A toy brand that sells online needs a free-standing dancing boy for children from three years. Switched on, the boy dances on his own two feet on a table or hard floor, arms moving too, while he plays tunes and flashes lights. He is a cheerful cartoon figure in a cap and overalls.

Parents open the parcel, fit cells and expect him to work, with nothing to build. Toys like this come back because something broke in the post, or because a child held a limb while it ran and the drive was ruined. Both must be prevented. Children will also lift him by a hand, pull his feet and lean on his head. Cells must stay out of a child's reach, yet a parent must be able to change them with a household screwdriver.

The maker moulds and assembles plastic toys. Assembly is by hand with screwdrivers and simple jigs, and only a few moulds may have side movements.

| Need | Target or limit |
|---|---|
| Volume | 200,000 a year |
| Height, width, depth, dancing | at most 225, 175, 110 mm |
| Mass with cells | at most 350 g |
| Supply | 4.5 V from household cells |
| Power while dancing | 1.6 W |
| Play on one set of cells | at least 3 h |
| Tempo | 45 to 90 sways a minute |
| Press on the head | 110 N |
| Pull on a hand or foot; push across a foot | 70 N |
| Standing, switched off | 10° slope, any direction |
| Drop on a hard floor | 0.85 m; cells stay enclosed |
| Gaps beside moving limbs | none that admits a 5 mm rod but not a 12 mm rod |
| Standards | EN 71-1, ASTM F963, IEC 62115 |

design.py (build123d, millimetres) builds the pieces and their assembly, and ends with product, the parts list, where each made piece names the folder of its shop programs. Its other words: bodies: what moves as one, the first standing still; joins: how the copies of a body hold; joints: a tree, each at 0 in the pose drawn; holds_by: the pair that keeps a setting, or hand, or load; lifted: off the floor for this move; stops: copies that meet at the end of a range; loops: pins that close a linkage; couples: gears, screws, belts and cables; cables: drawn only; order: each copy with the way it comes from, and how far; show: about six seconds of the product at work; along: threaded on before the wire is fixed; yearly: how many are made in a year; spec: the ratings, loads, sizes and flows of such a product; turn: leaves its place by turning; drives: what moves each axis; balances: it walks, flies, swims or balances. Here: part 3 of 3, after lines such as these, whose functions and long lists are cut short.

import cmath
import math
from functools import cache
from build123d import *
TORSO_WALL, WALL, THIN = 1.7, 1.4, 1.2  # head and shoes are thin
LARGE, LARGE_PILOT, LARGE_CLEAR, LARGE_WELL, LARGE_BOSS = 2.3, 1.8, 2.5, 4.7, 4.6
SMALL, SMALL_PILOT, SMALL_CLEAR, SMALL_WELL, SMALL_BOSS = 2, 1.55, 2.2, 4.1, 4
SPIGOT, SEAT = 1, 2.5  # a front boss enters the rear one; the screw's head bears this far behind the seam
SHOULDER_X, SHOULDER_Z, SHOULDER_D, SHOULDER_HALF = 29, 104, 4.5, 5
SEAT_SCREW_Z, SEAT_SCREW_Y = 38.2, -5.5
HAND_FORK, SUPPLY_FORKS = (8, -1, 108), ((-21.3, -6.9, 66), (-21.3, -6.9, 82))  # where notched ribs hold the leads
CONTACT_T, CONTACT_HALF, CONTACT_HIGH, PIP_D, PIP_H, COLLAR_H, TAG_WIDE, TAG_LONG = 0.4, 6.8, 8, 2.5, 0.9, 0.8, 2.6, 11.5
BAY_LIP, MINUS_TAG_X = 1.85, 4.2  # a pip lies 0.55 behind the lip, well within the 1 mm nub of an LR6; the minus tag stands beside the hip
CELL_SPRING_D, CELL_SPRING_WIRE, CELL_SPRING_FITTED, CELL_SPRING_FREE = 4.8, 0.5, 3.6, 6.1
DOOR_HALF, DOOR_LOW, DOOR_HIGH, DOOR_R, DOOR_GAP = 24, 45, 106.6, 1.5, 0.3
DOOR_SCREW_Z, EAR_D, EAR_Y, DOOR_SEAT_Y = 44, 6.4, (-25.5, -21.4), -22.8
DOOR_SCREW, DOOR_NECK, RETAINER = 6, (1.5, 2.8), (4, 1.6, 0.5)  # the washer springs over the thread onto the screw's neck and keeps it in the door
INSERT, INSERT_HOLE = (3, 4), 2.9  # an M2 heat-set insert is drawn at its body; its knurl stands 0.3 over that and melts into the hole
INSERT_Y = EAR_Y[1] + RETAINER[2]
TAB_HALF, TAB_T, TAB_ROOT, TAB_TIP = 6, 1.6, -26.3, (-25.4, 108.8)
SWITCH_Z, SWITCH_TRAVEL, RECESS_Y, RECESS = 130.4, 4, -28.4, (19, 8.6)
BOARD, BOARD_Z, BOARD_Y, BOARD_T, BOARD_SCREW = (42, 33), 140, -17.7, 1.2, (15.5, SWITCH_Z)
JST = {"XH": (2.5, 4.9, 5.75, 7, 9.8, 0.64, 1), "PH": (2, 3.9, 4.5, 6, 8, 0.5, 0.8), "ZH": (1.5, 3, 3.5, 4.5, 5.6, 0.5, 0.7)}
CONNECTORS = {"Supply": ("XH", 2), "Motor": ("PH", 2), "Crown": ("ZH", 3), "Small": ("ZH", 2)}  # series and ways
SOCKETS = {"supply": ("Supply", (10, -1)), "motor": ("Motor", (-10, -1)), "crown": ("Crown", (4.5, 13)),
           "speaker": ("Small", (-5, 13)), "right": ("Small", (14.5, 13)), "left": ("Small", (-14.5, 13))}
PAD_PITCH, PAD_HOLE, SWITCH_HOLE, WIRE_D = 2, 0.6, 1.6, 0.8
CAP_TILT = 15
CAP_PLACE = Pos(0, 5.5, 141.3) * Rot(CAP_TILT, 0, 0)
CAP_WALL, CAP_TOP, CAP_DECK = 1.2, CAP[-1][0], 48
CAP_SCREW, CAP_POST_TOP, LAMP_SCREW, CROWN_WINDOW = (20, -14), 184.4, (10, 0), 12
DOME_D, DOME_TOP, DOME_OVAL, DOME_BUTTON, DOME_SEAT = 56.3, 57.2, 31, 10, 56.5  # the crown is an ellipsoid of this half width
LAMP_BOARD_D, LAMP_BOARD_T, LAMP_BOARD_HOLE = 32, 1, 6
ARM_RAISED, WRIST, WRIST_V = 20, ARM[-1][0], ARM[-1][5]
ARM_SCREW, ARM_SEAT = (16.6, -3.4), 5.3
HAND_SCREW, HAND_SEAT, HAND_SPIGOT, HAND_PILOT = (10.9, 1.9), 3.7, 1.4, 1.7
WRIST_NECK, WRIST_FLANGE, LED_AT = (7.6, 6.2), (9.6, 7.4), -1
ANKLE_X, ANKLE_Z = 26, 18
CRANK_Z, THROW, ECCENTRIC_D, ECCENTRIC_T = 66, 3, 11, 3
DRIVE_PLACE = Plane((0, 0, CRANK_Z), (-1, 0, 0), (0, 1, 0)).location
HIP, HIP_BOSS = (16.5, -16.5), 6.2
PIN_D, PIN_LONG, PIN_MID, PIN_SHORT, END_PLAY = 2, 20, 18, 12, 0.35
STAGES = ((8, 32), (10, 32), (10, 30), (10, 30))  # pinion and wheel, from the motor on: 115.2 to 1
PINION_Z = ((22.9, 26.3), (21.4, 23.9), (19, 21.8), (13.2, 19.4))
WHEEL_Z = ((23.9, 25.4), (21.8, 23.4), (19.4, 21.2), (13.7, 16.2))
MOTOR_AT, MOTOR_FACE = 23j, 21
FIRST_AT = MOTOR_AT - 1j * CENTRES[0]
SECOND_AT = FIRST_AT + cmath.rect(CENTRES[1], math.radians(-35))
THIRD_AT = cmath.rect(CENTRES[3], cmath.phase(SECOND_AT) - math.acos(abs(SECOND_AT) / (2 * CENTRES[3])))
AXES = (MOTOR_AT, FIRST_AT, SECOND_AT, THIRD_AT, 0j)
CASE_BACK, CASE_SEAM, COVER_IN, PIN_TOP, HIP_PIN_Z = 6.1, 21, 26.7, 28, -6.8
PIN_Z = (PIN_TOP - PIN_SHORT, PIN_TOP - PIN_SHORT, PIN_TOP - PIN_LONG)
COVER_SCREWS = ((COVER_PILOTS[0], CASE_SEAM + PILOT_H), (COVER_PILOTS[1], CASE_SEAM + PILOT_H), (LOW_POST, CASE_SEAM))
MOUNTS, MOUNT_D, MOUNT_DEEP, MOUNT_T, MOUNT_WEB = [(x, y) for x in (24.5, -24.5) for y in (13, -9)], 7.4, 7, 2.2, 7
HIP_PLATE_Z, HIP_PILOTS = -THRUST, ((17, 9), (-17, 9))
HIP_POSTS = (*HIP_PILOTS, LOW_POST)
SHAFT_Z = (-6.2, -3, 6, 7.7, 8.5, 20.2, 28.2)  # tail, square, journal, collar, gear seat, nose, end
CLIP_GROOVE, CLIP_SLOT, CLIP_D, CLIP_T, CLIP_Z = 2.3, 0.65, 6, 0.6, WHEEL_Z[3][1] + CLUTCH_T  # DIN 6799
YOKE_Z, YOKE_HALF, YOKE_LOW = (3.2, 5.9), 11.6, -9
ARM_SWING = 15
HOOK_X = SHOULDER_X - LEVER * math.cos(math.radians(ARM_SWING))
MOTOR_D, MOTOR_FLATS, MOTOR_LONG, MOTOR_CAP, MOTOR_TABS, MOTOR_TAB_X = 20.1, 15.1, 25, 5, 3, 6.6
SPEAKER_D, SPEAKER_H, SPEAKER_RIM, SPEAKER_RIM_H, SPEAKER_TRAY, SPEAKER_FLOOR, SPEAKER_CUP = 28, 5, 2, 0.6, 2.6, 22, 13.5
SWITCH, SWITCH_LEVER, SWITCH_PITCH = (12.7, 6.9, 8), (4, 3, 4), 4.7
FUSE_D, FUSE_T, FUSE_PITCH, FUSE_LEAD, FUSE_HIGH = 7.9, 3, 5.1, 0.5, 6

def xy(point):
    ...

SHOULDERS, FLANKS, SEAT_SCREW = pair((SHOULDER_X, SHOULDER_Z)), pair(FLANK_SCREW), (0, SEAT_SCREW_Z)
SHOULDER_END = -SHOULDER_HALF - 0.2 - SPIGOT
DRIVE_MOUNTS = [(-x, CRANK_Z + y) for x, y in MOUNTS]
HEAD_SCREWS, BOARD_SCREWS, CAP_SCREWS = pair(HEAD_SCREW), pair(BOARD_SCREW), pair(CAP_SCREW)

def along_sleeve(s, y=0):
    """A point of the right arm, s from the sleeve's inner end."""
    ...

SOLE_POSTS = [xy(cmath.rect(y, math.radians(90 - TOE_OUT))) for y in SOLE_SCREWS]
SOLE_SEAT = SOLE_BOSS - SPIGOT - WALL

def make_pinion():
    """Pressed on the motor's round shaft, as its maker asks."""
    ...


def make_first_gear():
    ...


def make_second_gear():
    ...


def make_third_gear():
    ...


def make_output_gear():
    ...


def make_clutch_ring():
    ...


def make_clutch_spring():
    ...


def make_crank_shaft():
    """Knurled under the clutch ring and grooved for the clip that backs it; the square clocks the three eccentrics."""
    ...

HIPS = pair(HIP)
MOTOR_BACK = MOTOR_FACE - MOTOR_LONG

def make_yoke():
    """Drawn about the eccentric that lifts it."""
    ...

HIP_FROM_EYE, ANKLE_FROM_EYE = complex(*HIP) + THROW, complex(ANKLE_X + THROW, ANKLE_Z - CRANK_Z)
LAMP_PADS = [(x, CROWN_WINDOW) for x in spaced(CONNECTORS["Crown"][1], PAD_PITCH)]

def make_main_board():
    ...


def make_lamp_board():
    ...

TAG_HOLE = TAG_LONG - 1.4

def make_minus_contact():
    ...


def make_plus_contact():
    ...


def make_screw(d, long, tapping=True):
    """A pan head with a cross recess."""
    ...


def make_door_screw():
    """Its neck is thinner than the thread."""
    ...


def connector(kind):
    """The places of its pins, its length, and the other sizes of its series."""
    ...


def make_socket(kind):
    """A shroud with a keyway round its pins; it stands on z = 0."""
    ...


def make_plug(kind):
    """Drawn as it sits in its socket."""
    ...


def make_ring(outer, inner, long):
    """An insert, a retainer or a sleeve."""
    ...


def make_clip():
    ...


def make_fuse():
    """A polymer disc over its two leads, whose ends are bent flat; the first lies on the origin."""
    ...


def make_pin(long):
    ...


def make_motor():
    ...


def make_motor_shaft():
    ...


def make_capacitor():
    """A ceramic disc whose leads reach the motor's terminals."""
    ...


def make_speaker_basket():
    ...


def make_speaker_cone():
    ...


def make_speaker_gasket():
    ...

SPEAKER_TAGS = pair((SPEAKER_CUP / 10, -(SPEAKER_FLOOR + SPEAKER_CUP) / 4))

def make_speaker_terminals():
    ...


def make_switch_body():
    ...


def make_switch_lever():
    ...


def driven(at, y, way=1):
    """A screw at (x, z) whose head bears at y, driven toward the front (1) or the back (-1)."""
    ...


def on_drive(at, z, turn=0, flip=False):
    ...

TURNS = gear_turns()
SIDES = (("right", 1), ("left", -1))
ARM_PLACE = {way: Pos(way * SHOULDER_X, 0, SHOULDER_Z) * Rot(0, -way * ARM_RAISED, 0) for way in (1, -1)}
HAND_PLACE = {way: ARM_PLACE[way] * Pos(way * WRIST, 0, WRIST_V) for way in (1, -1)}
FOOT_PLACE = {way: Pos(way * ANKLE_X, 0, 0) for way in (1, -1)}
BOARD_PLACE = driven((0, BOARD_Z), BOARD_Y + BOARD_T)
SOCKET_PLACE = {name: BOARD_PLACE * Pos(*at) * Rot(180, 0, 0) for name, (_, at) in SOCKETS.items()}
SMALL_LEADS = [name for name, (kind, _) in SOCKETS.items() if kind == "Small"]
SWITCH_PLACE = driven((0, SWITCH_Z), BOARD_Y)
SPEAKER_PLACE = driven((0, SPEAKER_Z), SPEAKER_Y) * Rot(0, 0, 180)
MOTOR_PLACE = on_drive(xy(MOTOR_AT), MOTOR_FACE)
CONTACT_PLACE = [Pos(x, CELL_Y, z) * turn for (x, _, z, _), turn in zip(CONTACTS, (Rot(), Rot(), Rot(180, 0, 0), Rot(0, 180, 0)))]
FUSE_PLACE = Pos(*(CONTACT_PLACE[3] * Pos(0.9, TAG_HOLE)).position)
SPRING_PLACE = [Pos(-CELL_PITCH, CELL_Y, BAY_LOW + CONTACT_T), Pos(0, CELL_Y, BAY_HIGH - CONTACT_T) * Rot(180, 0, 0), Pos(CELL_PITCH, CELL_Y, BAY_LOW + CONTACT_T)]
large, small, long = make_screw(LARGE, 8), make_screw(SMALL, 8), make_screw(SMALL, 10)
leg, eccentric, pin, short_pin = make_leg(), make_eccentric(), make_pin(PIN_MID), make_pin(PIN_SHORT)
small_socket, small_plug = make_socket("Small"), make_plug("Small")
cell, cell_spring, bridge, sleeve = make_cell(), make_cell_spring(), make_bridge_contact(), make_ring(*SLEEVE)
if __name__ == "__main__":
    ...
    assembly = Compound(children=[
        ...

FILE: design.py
        MOTOR_PLACE * make_motor(),  # Motor-1
        MOTOR_PLACE * make_motor_shaft(),  # Motor shaft-1
        on_drive(xy(MOTOR_AT), MOTOR_BACK - MOTOR_TABS + 0.5) * make_capacitor(),  # Motor capacitor-1
        on_drive(xy(MOTOR_AT), PINION_Z[0][0], TURNS[0]) * make_pinion(),  # Pinion-1
        on_drive(xy(FIRST_AT), PINION_Z[1][0], TURNS[1]) * make_first_gear(),  # First gear-1
        on_drive(xy(SECOND_AT), PINION_Z[2][0], TURNS[2]) * make_second_gear(),  # Second gear-1
        on_drive(xy(THIRD_AT), PINION_Z[3][0], TURNS[3]) * make_third_gear(),  # Third gear-1
        *[on_drive(xy(at), z) * short_pin for at, z in zip(AXES[1:3], PIN_Z)],  # Gear pin
        on_drive(xy(THIRD_AT), PIN_Z[2]) * make_pin(PIN_LONG),  # Third gear pin-1
        on_drive((0, 0), WHEEL_Z[3][0]) * make_output_gear(),  # Output gear-1
        on_drive((0, 0), WHEEL_Z[3][1]) * make_clutch_ring(),  # Clutch ring-1
        on_drive((0, 0), CLIP_Z) * make_clip(),  # Clutch clip-1
        on_drive((0, 0), SHAFT_Z[4]) * make_clutch_spring(),  # Clutch spring-1
        DRIVE_PLACE * make_crank_shaft(),  # Crank shaft-1
        *[on_drive((0, 0), SHAFT_Z[1] + k * ECCENTRIC_T, turn) * eccentric for k, turn in enumerate((0, 180, -90))],  # Eccentric
        on_drive((0, -THROW), 0) * make_yoke(),  # Yoke-1
        *[on_drive(at, HIP_PIN_Z) * pin for at in HIPS[::-1]],  # Hip pin
        BOARD_PLACE * make_main_board(),  # Main board-1
        SOCKET_PLACE["supply"] * make_socket("Supply"),  # Supply socket-1
        SOCKET_PLACE["supply"] * make_plug("Supply"),  # Supply plug-1
        SOCKET_PLACE["motor"] * make_socket("Motor"),  # Motor socket-1
        SOCKET_PLACE["motor"] * make_plug("Motor"),  # Motor plug-1
        SOCKET_PLACE["crown"] * make_socket("Crown"),  # Crown socket-1
        SOCKET_PLACE["crown"] * make_plug("Crown"),  # Crown plug-1
        *[SOCKET_PLACE[name] * small_socket for name in SMALL_LEADS],  # Small socket
        *[SOCKET_PLACE[name] * small_plug for name in SMALL_LEADS],  # Small plug
        CAP_PLACE * Pos(0, 0, CAP_DECK) * make_lamp_board(),  # Lamp board-1
        SWITCH_PLACE * make_switch_body(),  # Switch body-1
        SWITCH_PLACE * make_switch_lever(),  # Switch lever-1
        SPEAKER_PLACE * make_speaker_basket(),  # Speaker basket-1
        SPEAKER_PLACE * make_speaker_cone(),  # Speaker cone-1
        SPEAKER_PLACE * make_speaker_gasket(),  # Speaker gasket-1
        SPEAKER_PLACE * make_speaker_terminals(),  # Speaker terminals-1
        CONTACT_PLACE[0] * make_minus_contact(),  # Minus contact-1
        *[place * bridge for place in CONTACT_PLACE[1:3]],  # Bridge contact
        CONTACT_PLACE[3] * make_plus_contact(),  # Plus contact-1
        FUSE_PLACE * make_fuse(),  # Fuse-1
        *[place * cell_spring for place in SPRING_PLACE],  # Cell spring
        *[place * Pos(0, 0, CELL_SPRING_FITTED) * cell for place in SPRING_PLACE],  # Cell
        driven((0, DOOR_SCREW_Z), INSERT_Y) * make_ring(INSERT[0], SMALL, INSERT[1]),  # Door insert-1
        driven((0, DOOR_SCREW_Z), EAR_Y[1]) * make_ring(*RETAINER),  # Screw retainer-1
        driven((0, DOOR_SCREW_Z), DOOR_SEAT_Y) * make_door_screw(),  # Door screw-1
        *[driven(at, SHOULDER_END - WALL) * long for at in SHOULDERS],  # Shoulder screw
        *[driven(at, -SEAT) * large for at in FLANKS],  # Torso screw
        driven(SEAT_SCREW, SEAT_SCREW_Y) * make_screw(SMALL, 12),  # Seat screw-1
        *[driven(at, -SEAT) * large for at in HEAD_SCREWS],  # Head screw
        *[Pos(*at, CAP_POST_TOP + WALL) * large for at in CAP_SCREWS],  # Cap screw
        CAP_PLACE * Pos(*LAMP_SCREW, CAP_DECK + LAMP_BOARD_T) * small,  # Lamp screw-1
        CAP_PLACE * Pos(0, 0, DOME_SEAT) * small,  # Dome screw-1
        *[driven(at, BOARD_Y + BOARD_T, -1) * small for at in BOARD_SCREWS],  # Board screw
        *[ARM_PLACE[way] * driven((way * ARM_SCREW[0], ARM_SCREW[1]), -ARM_SEAT) * long for way in (1, -1)],  # Arm screw
        *[HAND_PLACE[way] * driven((way * HAND_SCREW[0], HAND_SCREW[1]), -HAND_SEAT) * small for way in (1, -1)],  # Hand screw
        *[FOOT_PLACE[way] * Pos(way * x, y, SOLE_SEAT) * Rot(180, 0, 0) * small for way in (1, -1) for x, y in SOLE_POSTS],  # Sole screw
        *[on_drive(at, z + WALL) * small for at, z in COVER_SCREWS],  # Cover screw
        *[on_drive(at, HIP_PLATE_Z - WALL, flip=True) * small for at in HIP_POSTS],  # Hip screw
        *[driven(at, CASE_SEAM - MOUNT_T) * make_screw(LARGE, 10) for at in DRIVE_MOUNTS],  # Drive screw
    ])


# ---------------------------------------------------------------- product

FRONT, BACK, ABOVE, BELOW = [0, 1, 0], [0, -1, 0], [0, 0, 1], [0, 0, -1]
CAP_AXIS = [0, -math.sin(math.radians(CAP_TILT)), math.cos(math.radians(CAP_TILT))]
BLUE, FLESH, RED, NATURAL = "#1f5c9e plastic", "#f4bf98 plastic", "#a80f1c plastic", "#f1eee2 plastic"
ANKLE_RANGE = (-7.3, 19.4)  # of the left shoe; the leg meets the rim of the cuff
RATIO = math.prod(large / small for small, large in STAGES)
MOTOR_TORQUE, MOTOR_RPM, EFFICIENCY, CLUTCH_TORQUE = 0.0007, 6600, 0.65, 0.09  # N m, and the rpm at that torque on 4.5 V; the lighter load of the dance leaves 8300


def spot(place, *point):
    return [round(v, 3) for v in (place * Pos(*point)).position]


def copies(name, count, start=1):
    return [f"{name}-{k}" for k in range(start, start + count)]


def made(name, material, finish):
    return {name: {"folder": name.lower().replace(" ", "_"), "material": material, "finish": finish}}


def bought(name, what, **more):
    return {name: {"bought": what, **more}}


def put(names, way, travel):
    return {"put": [names] if isinstance(names, str) else names, "from": way, "travel": travel}


def wire(colour, *runs):
    """A lead through runs of points, each run (body, point, ...) on one body."""
    stops = [(body, Vector(point)) for body, *points in runs for point in points]
    heads = [(stops[min(k + 1, len(stops) - 1)][1] - at).normalized() if k == 0 else (at - stops[k - 1][1]).normalized() if k == len(stops) - 1 else
             ((stops[k + 1][1] - at).normalized() + (at - stops[k - 1][1]).normalized()).normalized() for k, (_, at) in enumerate(stops)]
    return {"d": WIRE_D, "finish": f"{colour} plastic", "through": [[body, [round(v, 3) for v in at], [round(v, 3) for v in head]] for (body, at), head in zip(stops, heads)]}

def to_plug(name, k, start):
    """From a point in the head, in a loop of slack through the empty face, to a way of a plug."""
    pins, _, _, _, mated, *_ = connector(SOCKETS[name][0])
    x, y, z = spot(SOCKET_PLACE[name], pins[k], 0, mated)
    if start[2] > z:  # from above
        return [start, (x, 21, 163), (x, 28, 152), (x, 21, 141), (x, 11, 143), (x, 3, z - 0.5), (x, y + 3, z), (x, y, z)]
    return [start, (x, 10, 127), (x, 24, 133), (x, 28, z + 2), (x, 20, z + 11), (x, 10, z + 9), (x, 2, z + 1), (x, y + 3, z), (x, y, z)]


def supply_leads():
    plus, minus = spot(FUSE_PLACE, -FUSE_PITCH - FUSE_LEAD / 2, 0, FUSE_LEAD / 2), spot(CONTACT_PLACE[0], MINUS_TAG_X, TAG_HOLE, CONTACT_T)
    held = [(x, y, z + step) for x, y, z in SUPPLY_FORKS for step in (-2, 0, 2)]
    return [wire("red", ("torso", plus, (6.5, -6.7, 105), (4.5, -6.2, 110), (4.5, -3, 116), *to_plug("supply", 1, (6, 2, 123)))),
            wire("black", ("torso", minus, (minus[0], -7.4, 53), (-17, -7.4, 58.5), *held, (-14, -7.2, 100), (0, -6.5, 110), (3, -3, 116), *to_plug("supply", 0, (4.5, 2, 123))))]


def motor_lead(k, colour):
    x, y, z = spot(MOTOR_PLACE, (1 - 2 * k) * MOTOR_TAB_X, 1, -MOTOR_LONG - MOTOR_TABS + 0.7)
    return wire(colour, ("torso", (x, y, z), (x, y, z + 9), (-7 + 4 * k, -4, 110), (-7 + 3 * k, -2, 116), *to_plug("motor", k, (-8 + 2 * k, 2, 123))))


def hand_lead(side, way, k, colour):
    y, (x, fork_y, z) = 0.84 * k - 0.42, HAND_FORK
    in_arm = [(WRIST + LED_AT - 4, 2.5 * k - 1.25, WRIST_V), (ARM_SCREW[0], y, -8.4), (8, y, -6.6), (1.5, y, -5.6), *[along_sleeve(s, y) for s in (-0.8, 1, 6, 8)]]
    slack = [(18.5, y - 1.5, 85.5), (14, y - 2, 89), (12.5, y - 2, 97), *[(x, fork_y + y, z + step) for step in (-2, 0, 2)], (10, y, 116)]
    return wire(colour, (f"{side} arm", *[spot(ARM_PLACE[way], way * u, v, w) for u, v, w in in_arm]),
                ("torso", *[(way * u, v, w) for u, v, w in slack], *to_plug(side, k, (way * 12, 3 + 1.2 * y, 123))))


def speaker_lead(k):
    x, y, z = spot(SPEAKER_PLACE, *SPEAKER_TAGS[k], -SPEAKER_TRAY - 1.3)
    return wire("yellow", ("torso", (x, y, z), (x, y + 5, z), (x - 2, -8, 166), *to_plug("speaker", k, (x - 4, 8, 166))))


def crown_lead(k, colour):
    return wire(colour, ("torso", *[spot(CAP_PLACE, *LAMP_PADS[k], z) for z in (CAP_DECK, 42)], *to_plug("crown", k, spot(CAP_PLACE, LAMP_PADS[k][0] + 2, 15, 31))))


def leg_turn(way, crank):
    """How far a leg has swung at a crank angle."""
    eye, hip = way * THROW, complex(-way * HIP[0], HIP[1])
    return math.degrees(cmath.phase((hip - eye * cmath.rect(1, math.radians(crank))) / (hip - eye)))


def dance(angles):
    """The crank turns, and the soles stay level."""
    return [{"move": {"crank": a, **{f"{side} ankle": round(-leg_turn(way, a), 1) for side, way in SIDES}}, "seconds": 0.15, "steady": True} for a in angles]


def arm_steps(side, k):
    name = side.capitalize()
    return {"group": f"{side} arm", "steps": [
        {"group": f"{side} hand", "steps": [{"put": [f"{name} hand front-1"]}, put(f"Hand LED-{k}", BACK, 12), put(f"{name} hand rear-1", BACK, 12), put(f"Hand screw-{k}", BACK, 12)]},
        {"put": [f"{name} arm front-1"]}, put(f"{name} arm spring-1", BACK, 15), put(f"@{side} hand", BACK, 20), put(f"Lead sleeve-{k}", BACK, 8),
        put(f"{name} arm rear-1", BACK, 15), put(f"Arm screw-{k}", BACK, 15)]}


def shoe_steps(side, way, k):
    """The upper rises over the leg and its pin, and moves across until its ribs lie on the pin; the sole closes it."""
    upper = f"{side.capitalize()} shoe-1"
    return [{"group": f"{side} upper", "steps": [{"put": [upper]}, put(f"Lower ankle ring-{k}", ABOVE, 20), put(f"Upper ankle ring-{k}", ABOVE, 20)]},
            {"put": [f"@{side} upper"], "path": [[way * 2.2, 0, 0], [0, 0, -35]]}, put(f"{side.capitalize()} sole-1", BELOW, 25), put(copies("Sole screw", 2, 2 * k - 1), BELOW, 15)]


def plug_in(name):
    """Through the open top of the head."""
    return {"put": [name], "path": [[0, 28, 0], [0, 0, 45]]}


MOTOR_NAME, SPEAKER_NAME = "small brushed DC motor 130, 6 V, 12500 rpm", "small loudspeaker 28 x 5, 8 ohm, 0.5 W"
SWITCH_NAME = "slide switch SPDT, 12.7 x 6.9, 4 mm travel, lever 4"
GEARS = ("motor", "first gear", "second gear", "third gear", "crank")
GEAR_COPIES = ("Pinion-1", "First gear-1", "Second gear-1", "Third gear-1", "Output gear-1")
BOARD_SOCKETS = ["Supply socket-1", "Motor socket-1", "Crown socket-1", *copies("Small socket", 3)]
PIECES = [
    *[made(name, "ABS", BLUE) for name in ("Torso front", "Torso rear", "Battery door", "Cap", "Visor", "Leg")],
    *[made(name, "ABS", FLESH) for name in ("Head front", "Head rear", "Right arm front", "Right arm rear", "Left arm front", "Left arm rear")],
    *[made(name, "PC", RED) for name in ("Dome", "Right hand front", "Right hand rear", "Left hand front", "Left hand rear")],
    *[made(name, "ABS", "#f4f3f5 plastic") for name in ("Right shoe", "Left shoe")],
    *[made(name, "ABS", "#27a07c plastic") for name in ("Belly pocket", "Switch knob")],
    *[made(name, "ABS", "#10a5b4 plastic") for name in ("Right sole", "Left sole")],
    made("Fringe", "ABS", "black plastic"),
    made("Upper ankle ring", "ABS", "#d8141c plastic"), made("Lower ankle ring", "ABS", "#ffa012 plastic"),
    *[made(name, "ABS", NATURAL) for name in ("Gear case", "Gear cover", "Hip plate")],
    *[made(name, "acetal (POM)", "white plastic") for name in ("Pinion", "First gear", "Second gear", "Third gear", "Output gear", "Clutch ring", "Eccentric", "Yoke")],
    made("Crank shaft", "cold-heading steel C10C", "nickel"), made("Clutch spring", "spring steel", "steel"), made("Cell spring", "spring steel", "nickel"),
    made("Right arm spring", "spring steel", "steel"), made("Left arm spring", "spring steel", "steel"),
    *[made(name, "steel DC01", "nickel") for name in ("Bridge contact", "Minus contact", "Plus contact")],
    made("Main board", "FR4", "green"), made("Lamp board", "FR4", "white"),
    bought("Motor", MOTOR_NAME, material="steel", finish="zinc steel", grams=16.6), bought("Motor shaft", MOTOR_NAME, material="steel", finish="steel", grams=0.27),
    bought("Motor capacitor", "ceramic disc capacitor 100 nF 50 V", material="ceramic", finish="#c98a3c plastic", grams=0.1),
    bought("Speaker basket", SPEAKER_NAME, material="zinc steel", finish="zinc steel", grams=5.2),
    bought("Speaker cone", SPEAKER_NAME, material="paper or polyester film", finish="black", grams=0.16, flexible=True),
    bought("Speaker gasket", SPEAKER_NAME, material="grey board", finish="grey", grams=0.08),
    bought("Speaker terminals", SPEAKER_NAME, material="epoxy board with solder pads", finish="green", grams=0.03),
    bought("Switch body", SWITCH_NAME, material="zinc steel", finish="zinc steel", grams=1.54), bought("Switch lever", SWITCH_NAME, material="pom", finish="black plastic", grams=0.3),
    bought("Hand LED", "LED 3"), bought("Cell", "CELL AA", grams=23), bought("Door insert", "INSERT M2x4"),
    bought("Door screw", "captive pan head screw M2 x 6, neck 1.5 x 2.8", material="steel", finish="zinc steel", grams=0.25,
           threads=[{"male": True, "d": SMALL, "pitch": 0.4, "from": [0, 0, -DOOR_NECK[1]], "to": [0, 0, -DOOR_SCREW]}]),
    *[bought(f"{kind} {half}", f"JST {series} {what}, {ways} ways", material="PA6", finish="white plastic", grams=round(0.015 * ways * JST[series][0] ** 2, 2))
      for kind, (series, ways) in CONNECTORS.items() for half, what in (("socket", "board socket"), ("plug", "crimp plug"))],
    bought("Screw retainer", "polyamide retaining washer for an M2 screw, 4 x 1.6 x 0.5", material="PA6", finish="white plastic", grams=0.01, flexible=True),
    bought("Fuse", "resettable fuse, radial, 0.9 A hold, 1.8 A trip", material="epoxy", finish="#e0b830 plastic", grams=0.3),
    bought("Lead sleeve", "silicone sleeve 3.3 x 1.7 x 7, a grommet", material="silicone", finish="black rubber", grams=0.04), bought("Clutch clip", "DIN6799 2.3"),
    bought("Third gear pin", "ISO2338 2x20"), bought("Gear pin", "ISO2338 2x12"), *[bought(f"{name} pin", "ISO2338 2x18") for name in ("Ankle", "Hip")],
    *[bought(f"{name} screw", "TAPPING 2.3x8") for name in ("Torso", "Head", "Cap")], bought("Drive screw", "TAPPING 2.3x10"),
    *[bought(f"{name} screw", "TAPPING 2x8") for name in ("Dome", "Lamp", "Board", "Hand", "Sole", "Cover", "Hip")],
    *[bought(f"{name} screw", "TAPPING 2x10") for name in ("Shoulder", "Arm")], bought("Seat screw", "TAPPING 2x12"),
]

product = {
    "name": "Dancing Boy musical toy",
    "yearly": 200000,
    "pieces": {name: entry for piece in PIECES for name, entry in piece.items()},
    "bodies": {
        "torso": ["Torso front-1"],
        # The output gear turns with the crank only until the clutch slips
        "crank": ["Crank shaft-1", "Output gear-1", "Clutch ring-1", "Clutch clip-1", "Clutch spring-1", *copies("Eccentric", 3)],
        "third gear": ["Third gear-1"], "second gear": ["Second gear-1"], "first gear": ["First gear-1"], "motor": ["Motor shaft-1", "Pinion-1"],
        "yoke": ["Yoke-1"], "switch": ["Switch lever-1", "Switch knob-1"],
        **{f"{side} leg": [f"Leg-{k}", f"Ankle pin-{k}"] for k, (side, _) in enumerate(SIDES, 1)},
        **{f"{side} foot": [f"{side.capitalize()} shoe-1", f"{side.capitalize()} sole-1", f"Lower ankle ring-{k}", f"Upper ankle ring-{k}",
                            *copies("Sole screw", 2, 2 * k - 1)] for k, (side, _) in enumerate(SIDES, 1)},
        **{f"{side} arm": [*[f"{side.capitalize()} {limb} {half}-1" for limb in ("arm", "hand") for half in ("front", "rear")], f"{side.capitalize()} arm spring-1",
                           f"Hand LED-{k}", f"Lead sleeve-{k}", f"Arm screw-{k}", f"Hand screw-{k}"] for k, (side, _) in enumerate(SIDES, 1)},
    },
    "joins": [
        ["Belly pocket-1", "Torso front-1", "glue"], ["Fringe-1", "Head front-1", "glue"], ["Visor-1", "Cap-1", "glue"], ["Speaker gasket-1", "Head rear-1", "glue"],
        *[[f"{ring} ankle ring-{k}", f"{side.capitalize()} shoe-1", "glue"] for ring in ("Lower", "Upper") for k, (side, _) in enumerate(SIDES, 1)],
        ["Pinion-1", "Motor shaft-1", "press"], ["Clutch ring-1", "Crank shaft-1", "press"], *[[f"Ankle pin-{k}", f"Leg-{k}", "press"] for k in (1, 2)],
        *[[socket, "Main board-1", "solder"] for socket in BOARD_SOCKETS], *[[socket.replace("socket", "plug"), socket, "press"] for socket in BOARD_SOCKETS],
        ["Door insert-1", "Torso rear-1", "press"],
        *[[name, "Torso rear-1", "press"] for name in ("Minus contact-1", "Plus contact-1", *copies("Bridge contact", 2))],
        *[[f"Cell spring-{k}", name, "solder"] for k, name in enumerate(("Minus contact-1", "Bridge contact-2", "Bridge contact-1"), 1)],
        ["Switch body-1", "Main board-1", "solder"], ["Motor capacitor-1", "Motor-1", "solder"], ["Fuse-1", "Plus contact-1", "solder"],
    ],
    "joints": [
        *[{"name": name, "type": "hinge", "on": "torso", "moves": name, "at": spot(DRIVE_PLACE, *xy(at), z[0]), "axis": FRONT}
          for name, at, z in list(zip(GEARS, AXES, (*PINION_Z, WHEEL_Z[3])))[::-1]],
        # A hip is two things: this hinge of the leg's eye on its eccentric, and the slot on the hip pin under loops
        *[{"name": f"{side} hip", "type": "hinge", "on": "crank", "moves": f"{side} leg", "at": spot(DRIVE_PLACE, way * THROW, 0, -way * ECCENTRIC_T / 2), "axis": FRONT}
          for side, way in SIDES],
        # The shoes swing freely, and the floor sets them
        *[{"name": f"{side} ankle", "type": "hinge", "on": f"{side} leg", "moves": f"{side} foot", "at": [way * ANKLE_X, 0, ANKLE_Z], "axis": FRONT,
           "range": sorted(-way * end for end in ANKLE_RANGE), "holds_by": "load", "lifted": True} for side, way in SIDES],
        {"name": "yoke", "type": "slide", "on": "torso", "moves": "yoke", "at": spot(DRIVE_PLACE, 0, -THROW, sum(YOKE_Z) / 2), "axis": ABOVE, "range": [0, 2 * THROW]},
        *[{"name": f"{side} shoulder", "type": "hinge", "on": "torso", "moves": f"{side} arm", "at": [way * SHOULDER_X, 0, SHOULDER_Z], "axis": [0, way, 0],
           "range": [0, 2 * ARM_SWING]} for side, way in SIDES],
        {"name": "switch", "type": "slide", "on": "torso", "moves": "switch", "at": spot(SWITCH_PLACE, 0, 0, SWITCH[2]), "axis": [1, 0, 0], "range": [0, SWITCH_TRAVEL],
         "holds_by": ["Switch lever-1", "Switch body-1"]},
    ],
    "stops": [
        *[{"joint": f"{side} ankle", "at": -way * end, "between": [f"{side.capitalize()} shoe-1", f"Leg-{k}"]} for k, (side, way) in enumerate(SIDES, 1) for end in ANKLE_RANGE],
        *[{"joint": "switch", "at": end, "between": ["Switch lever-1", "Switch body-1"]} for end in (0, SWITCH_TRAVEL)],
    ],
    "loops": [
        *[{"between": [f"{side} leg", "torso"], "type": "slot", "at": spot(DRIVE_PLACE, -way * HIP[0], HIP[1], -way * ECCENTRIC_T / 2), "axis": FRONT,
           "along": list(Vector(way * HIP_FROM_EYE.real, 0, HIP_FROM_EYE.imag).normalized())} for side, way in SIDES],
        {"between": ["yoke", "crank"], "type": "slot", "at": spot(DRIVE_PLACE, 0, -THROW, sum(YOKE_Z) / 2), "axis": FRONT, "along": [1, 0, 0]},
        *[{"between": ["yoke", f"{side} arm"], "type": "slot", "at": [way * HOOK_X, sum(YOKE_Z) / 2, SHOULDER_Z - THROW], "axis": FRONT, "along": [1, 0, 0]}
          for side, way in SIDES],
    ],
    "couples": [{"follows": GEARS[k], "drive": GEARS[k + 1], "ratio": -STAGES[k][1] / STAGES[k][0], "between": [GEAR_COPIES[k], GEAR_COPIES[k + 1]]} for k in (3, 2, 1, 0)],
    "drives": [{"joint": "crank", "by": ["Motor-1", "Motor shaft-1"], "rated": round(MOTOR_TORQUE * RATIO * EFFICIENCY, 3), "peak": CLUTCH_TORQUE,
                "speed": round(6 * MOTOR_RPM / RATIO), "brake": False}],
    "balances": True,  # it walks sideways
    # Supply: three AA cells, 4.5 V, through the resettable fuse on the plus contact and the XH plug to the main board, there through the slide switch, which stops all,
    # and Q1, which guards against reversed cells. With tune and lamps it gives 0.45 A dancing, 0.7 A while the clutch slips and 1 A in starting.
    # Motor, 0.4 A while the clutch slips and 0.75 A in starting: the bridge Q2 to Q5, whose switches share a gate on each side and so interlock, by the PH plug.
    # The voice chip U1 comes with its songs and dance in ROM, works from 2 V, brakes the motor before it reverses, and sleeps after three minutes until it is switched on again.
    # It drives the speaker through the push-pull pairs Q6 to Q9, and the red and the blue crown lamps and each hand's LED from an output each, all by ZH plugs.
    # There is no holding brake, encoder or sensor. Each lead has a loop of slack in the head, so that back, nape and cap can lie beside the toy while they are plugged in.
    "cables": [
        *supply_leads(), motor_lead(0, "blue"), motor_lead(1, "white"), speaker_lead(0), speaker_lead(1), *[crown_lead(k, colour) for k, colour in enumerate(("white", "red", "blue"))],
        *[hand_lead(side, way, k, colour) for side, way in SIDES for k, colour in enumerate(("black", "red"))],
    ],
    "order": [
        {"group": "drive", "steps": [
            {"group": "motor", "steps": [{"put": ["Motor-1", "Motor shaft-1"]}, put("Pinion-1", FRONT, 10)]},
            {"group": "clutch", "steps": [{"put": ["Crank shaft-1"]}, put("Clutch spring-1", FRONT, 25), put("Output gear-1", FRONT, 20), put("Clutch ring-1", FRONT, 20),
                                          put("Clutch clip-1", [1, 0, 0], 8)]},
            *[{"group": f"{side} leg", "steps": [{"put": [f"Leg-{k}"]}, put(f"Ankle pin-{k}", [0, -way, 0], 20)]} for k, (side, way) in enumerate(SIDES, 1)],
            {"put": ["Gear case-1"]}, put([*copies("Gear pin", 2), "Third gear pin-1"], FRONT, 20), put("@motor", FRONT, 40), put("@clutch", FRONT, 35),
            put("Third gear-1", FRONT, 20), put("Second gear-1", FRONT, 15), put("First gear-1", FRONT, 12), put("Gear cover-1", FRONT, 12), put(copies("Cover screw", 3), FRONT, 15),
            put("Motor capacitor-1", BACK, 8), put(copies("Hip pin", 2), BACK, 20), put("Eccentric-3", BACK, 15), put("Yoke-1", BACK, 16),
            put("Eccentric-2", BACK, 12), put("@left leg", BACK, 15), put("Eccentric-1", BACK, 10), put("@right leg", BACK, 15), put("Hip plate-1", BACK, 10), put(copies("Hip screw", 3), BACK, 12),
            *shoe_steps("right", 1, 1), *shoe_steps("left", -1, 2)]},
        arm_steps("right", 1), arm_steps("left", 2),
        {"group": "face", "steps": [{"put": ["Head front-1"]}, put("Fringe-1", FRONT, 20)]},
        {"group": "nape", "steps": [
            {"group": "board", "steps": [{"put": ["Main board-1"]}, put(["Switch body-1", "Switch lever-1"], BACK, 10), put(BOARD_SOCKETS, FRONT, 10)]},
            {"put": ["Head rear-1"]}, put(["Speaker basket-1", "Speaker cone-1", "Speaker gasket-1", "Speaker terminals-1"], FRONT, 40), put("Switch knob-1", FRONT, 40),
            put("@board", FRONT, 40), put(copies("Board screw", 2), FRONT, 30), put("Small plug-1", FRONT, 20)]},
        {"group": "cap", "steps": [{"put": ["Cap-1"]}, put("Visor-1", FRONT, 25), put("Lamp board-1", CAP_AXIS, 15), put("Lamp screw-1", CAP_AXIS, 15)]},
        {"group": "back", "steps": [
            {"group": "minus", "steps": [{"put": ["Minus contact-1"]}, put("Cell spring-1", ABOVE, 5)]},
            {"group": "upper bridge", "steps": [{"put": ["Bridge contact-2"]}, put("Cell spring-2", BELOW, 5)]},
            {"group": "lower bridge", "steps": [{"put": ["Bridge contact-1"]}, put("Cell spring-3", ABOVE, 5)]},
            {"put": ["Torso rear-1"]}, put("Door insert-1", BACK, 20), put("@minus", BACK, 35), put("@lower bridge", BACK, 35), put("@upper bridge", BACK, 35),
            put("Plus contact-1", BACK, 35), put("Fuse-1", FRONT, 15)]},
        {"put": ["Torso front-1"]}, put("Belly pocket-1", FRONT, 15), put("@drive", BACK, 70), put(copies("Drive screw", 4), BACK, 40),
        put("@right arm", BACK, 25), put("@left arm", BACK, 25), put("@face", BACK, 70),
        # The leads of motor, hands and back are laid in the open half of the neck, with their plugs in the face
        put("@nape", BACK, 45), put(copies("Head screw", 2), BACK, 40), put("@back", BACK, 45), put([*copies("Torso screw", 2), *copies("Shoulder screw", 2), "Seat screw-1"], BACK, 45),
        *[plug_in(name) for name in ("Motor plug-1", "Supply plug-1", "Small plug-2", "Small plug-3", "Crown plug-1")],
        put("@cap", CAP_AXIS, 55), put(copies("Cap screw", 2), ABOVE, 15), put("Dome-1", CAP_AXIS, 15), put("Dome screw-1", CAP_AXIS, 12),
        put(copies("Cell", 3), BACK, 35), put("Screw retainer-1", BACK, 20),  # the retainer stays on the screw's neck once the thread is driven through it
        {"put": ["Battery door-1"], "turn": {"at": [0, TAB_ROOT, DOOR_HIGH + 1.5], "axis": [1, 0, 0], "angle": -6}, "path": [[0, -1, -2.4], [0, -30, 0]]},
        put("Door screw-1", BACK, 20),
    ],
    "show": [{"move": {"switch": SWITCH_TRAVEL}, "seconds": 0.4}, {"light": True, "seconds": 0.3}, *dance(range(60, 1081, 60)),
             {"light": True, "seconds": 0.4}, *dance(range(1020, -1, -60))],
    "spec": {"grams": 255, "size": [152, None, 200], "volts": 4.5, "watts": 1.6,
             "loads": [{"on": "Cap-1", "newtons": 110, "way": BELOW}, {"on": "Right shoe-1", "newtons": 70, "way": BELOW},  # the push and pull that toys are tested with
                       {"on": "Left shoe-1", "newtons": 70, "way": FRONT, "at": [-ANKLE_X, 0, ANKLE_Z]},
                       {"on": "Right hand rear-1", "newtons": 70, "way": spot(Rot(0, -ARM_RAISED, 0), 1, 0, 0), "at": spot(ARM_PLACE[1], WRIST + HAND_SCREW[0], 0, 0)},
                       {"joint": "crank", "newton_metres": CLUTCH_TORQUE}]},
}
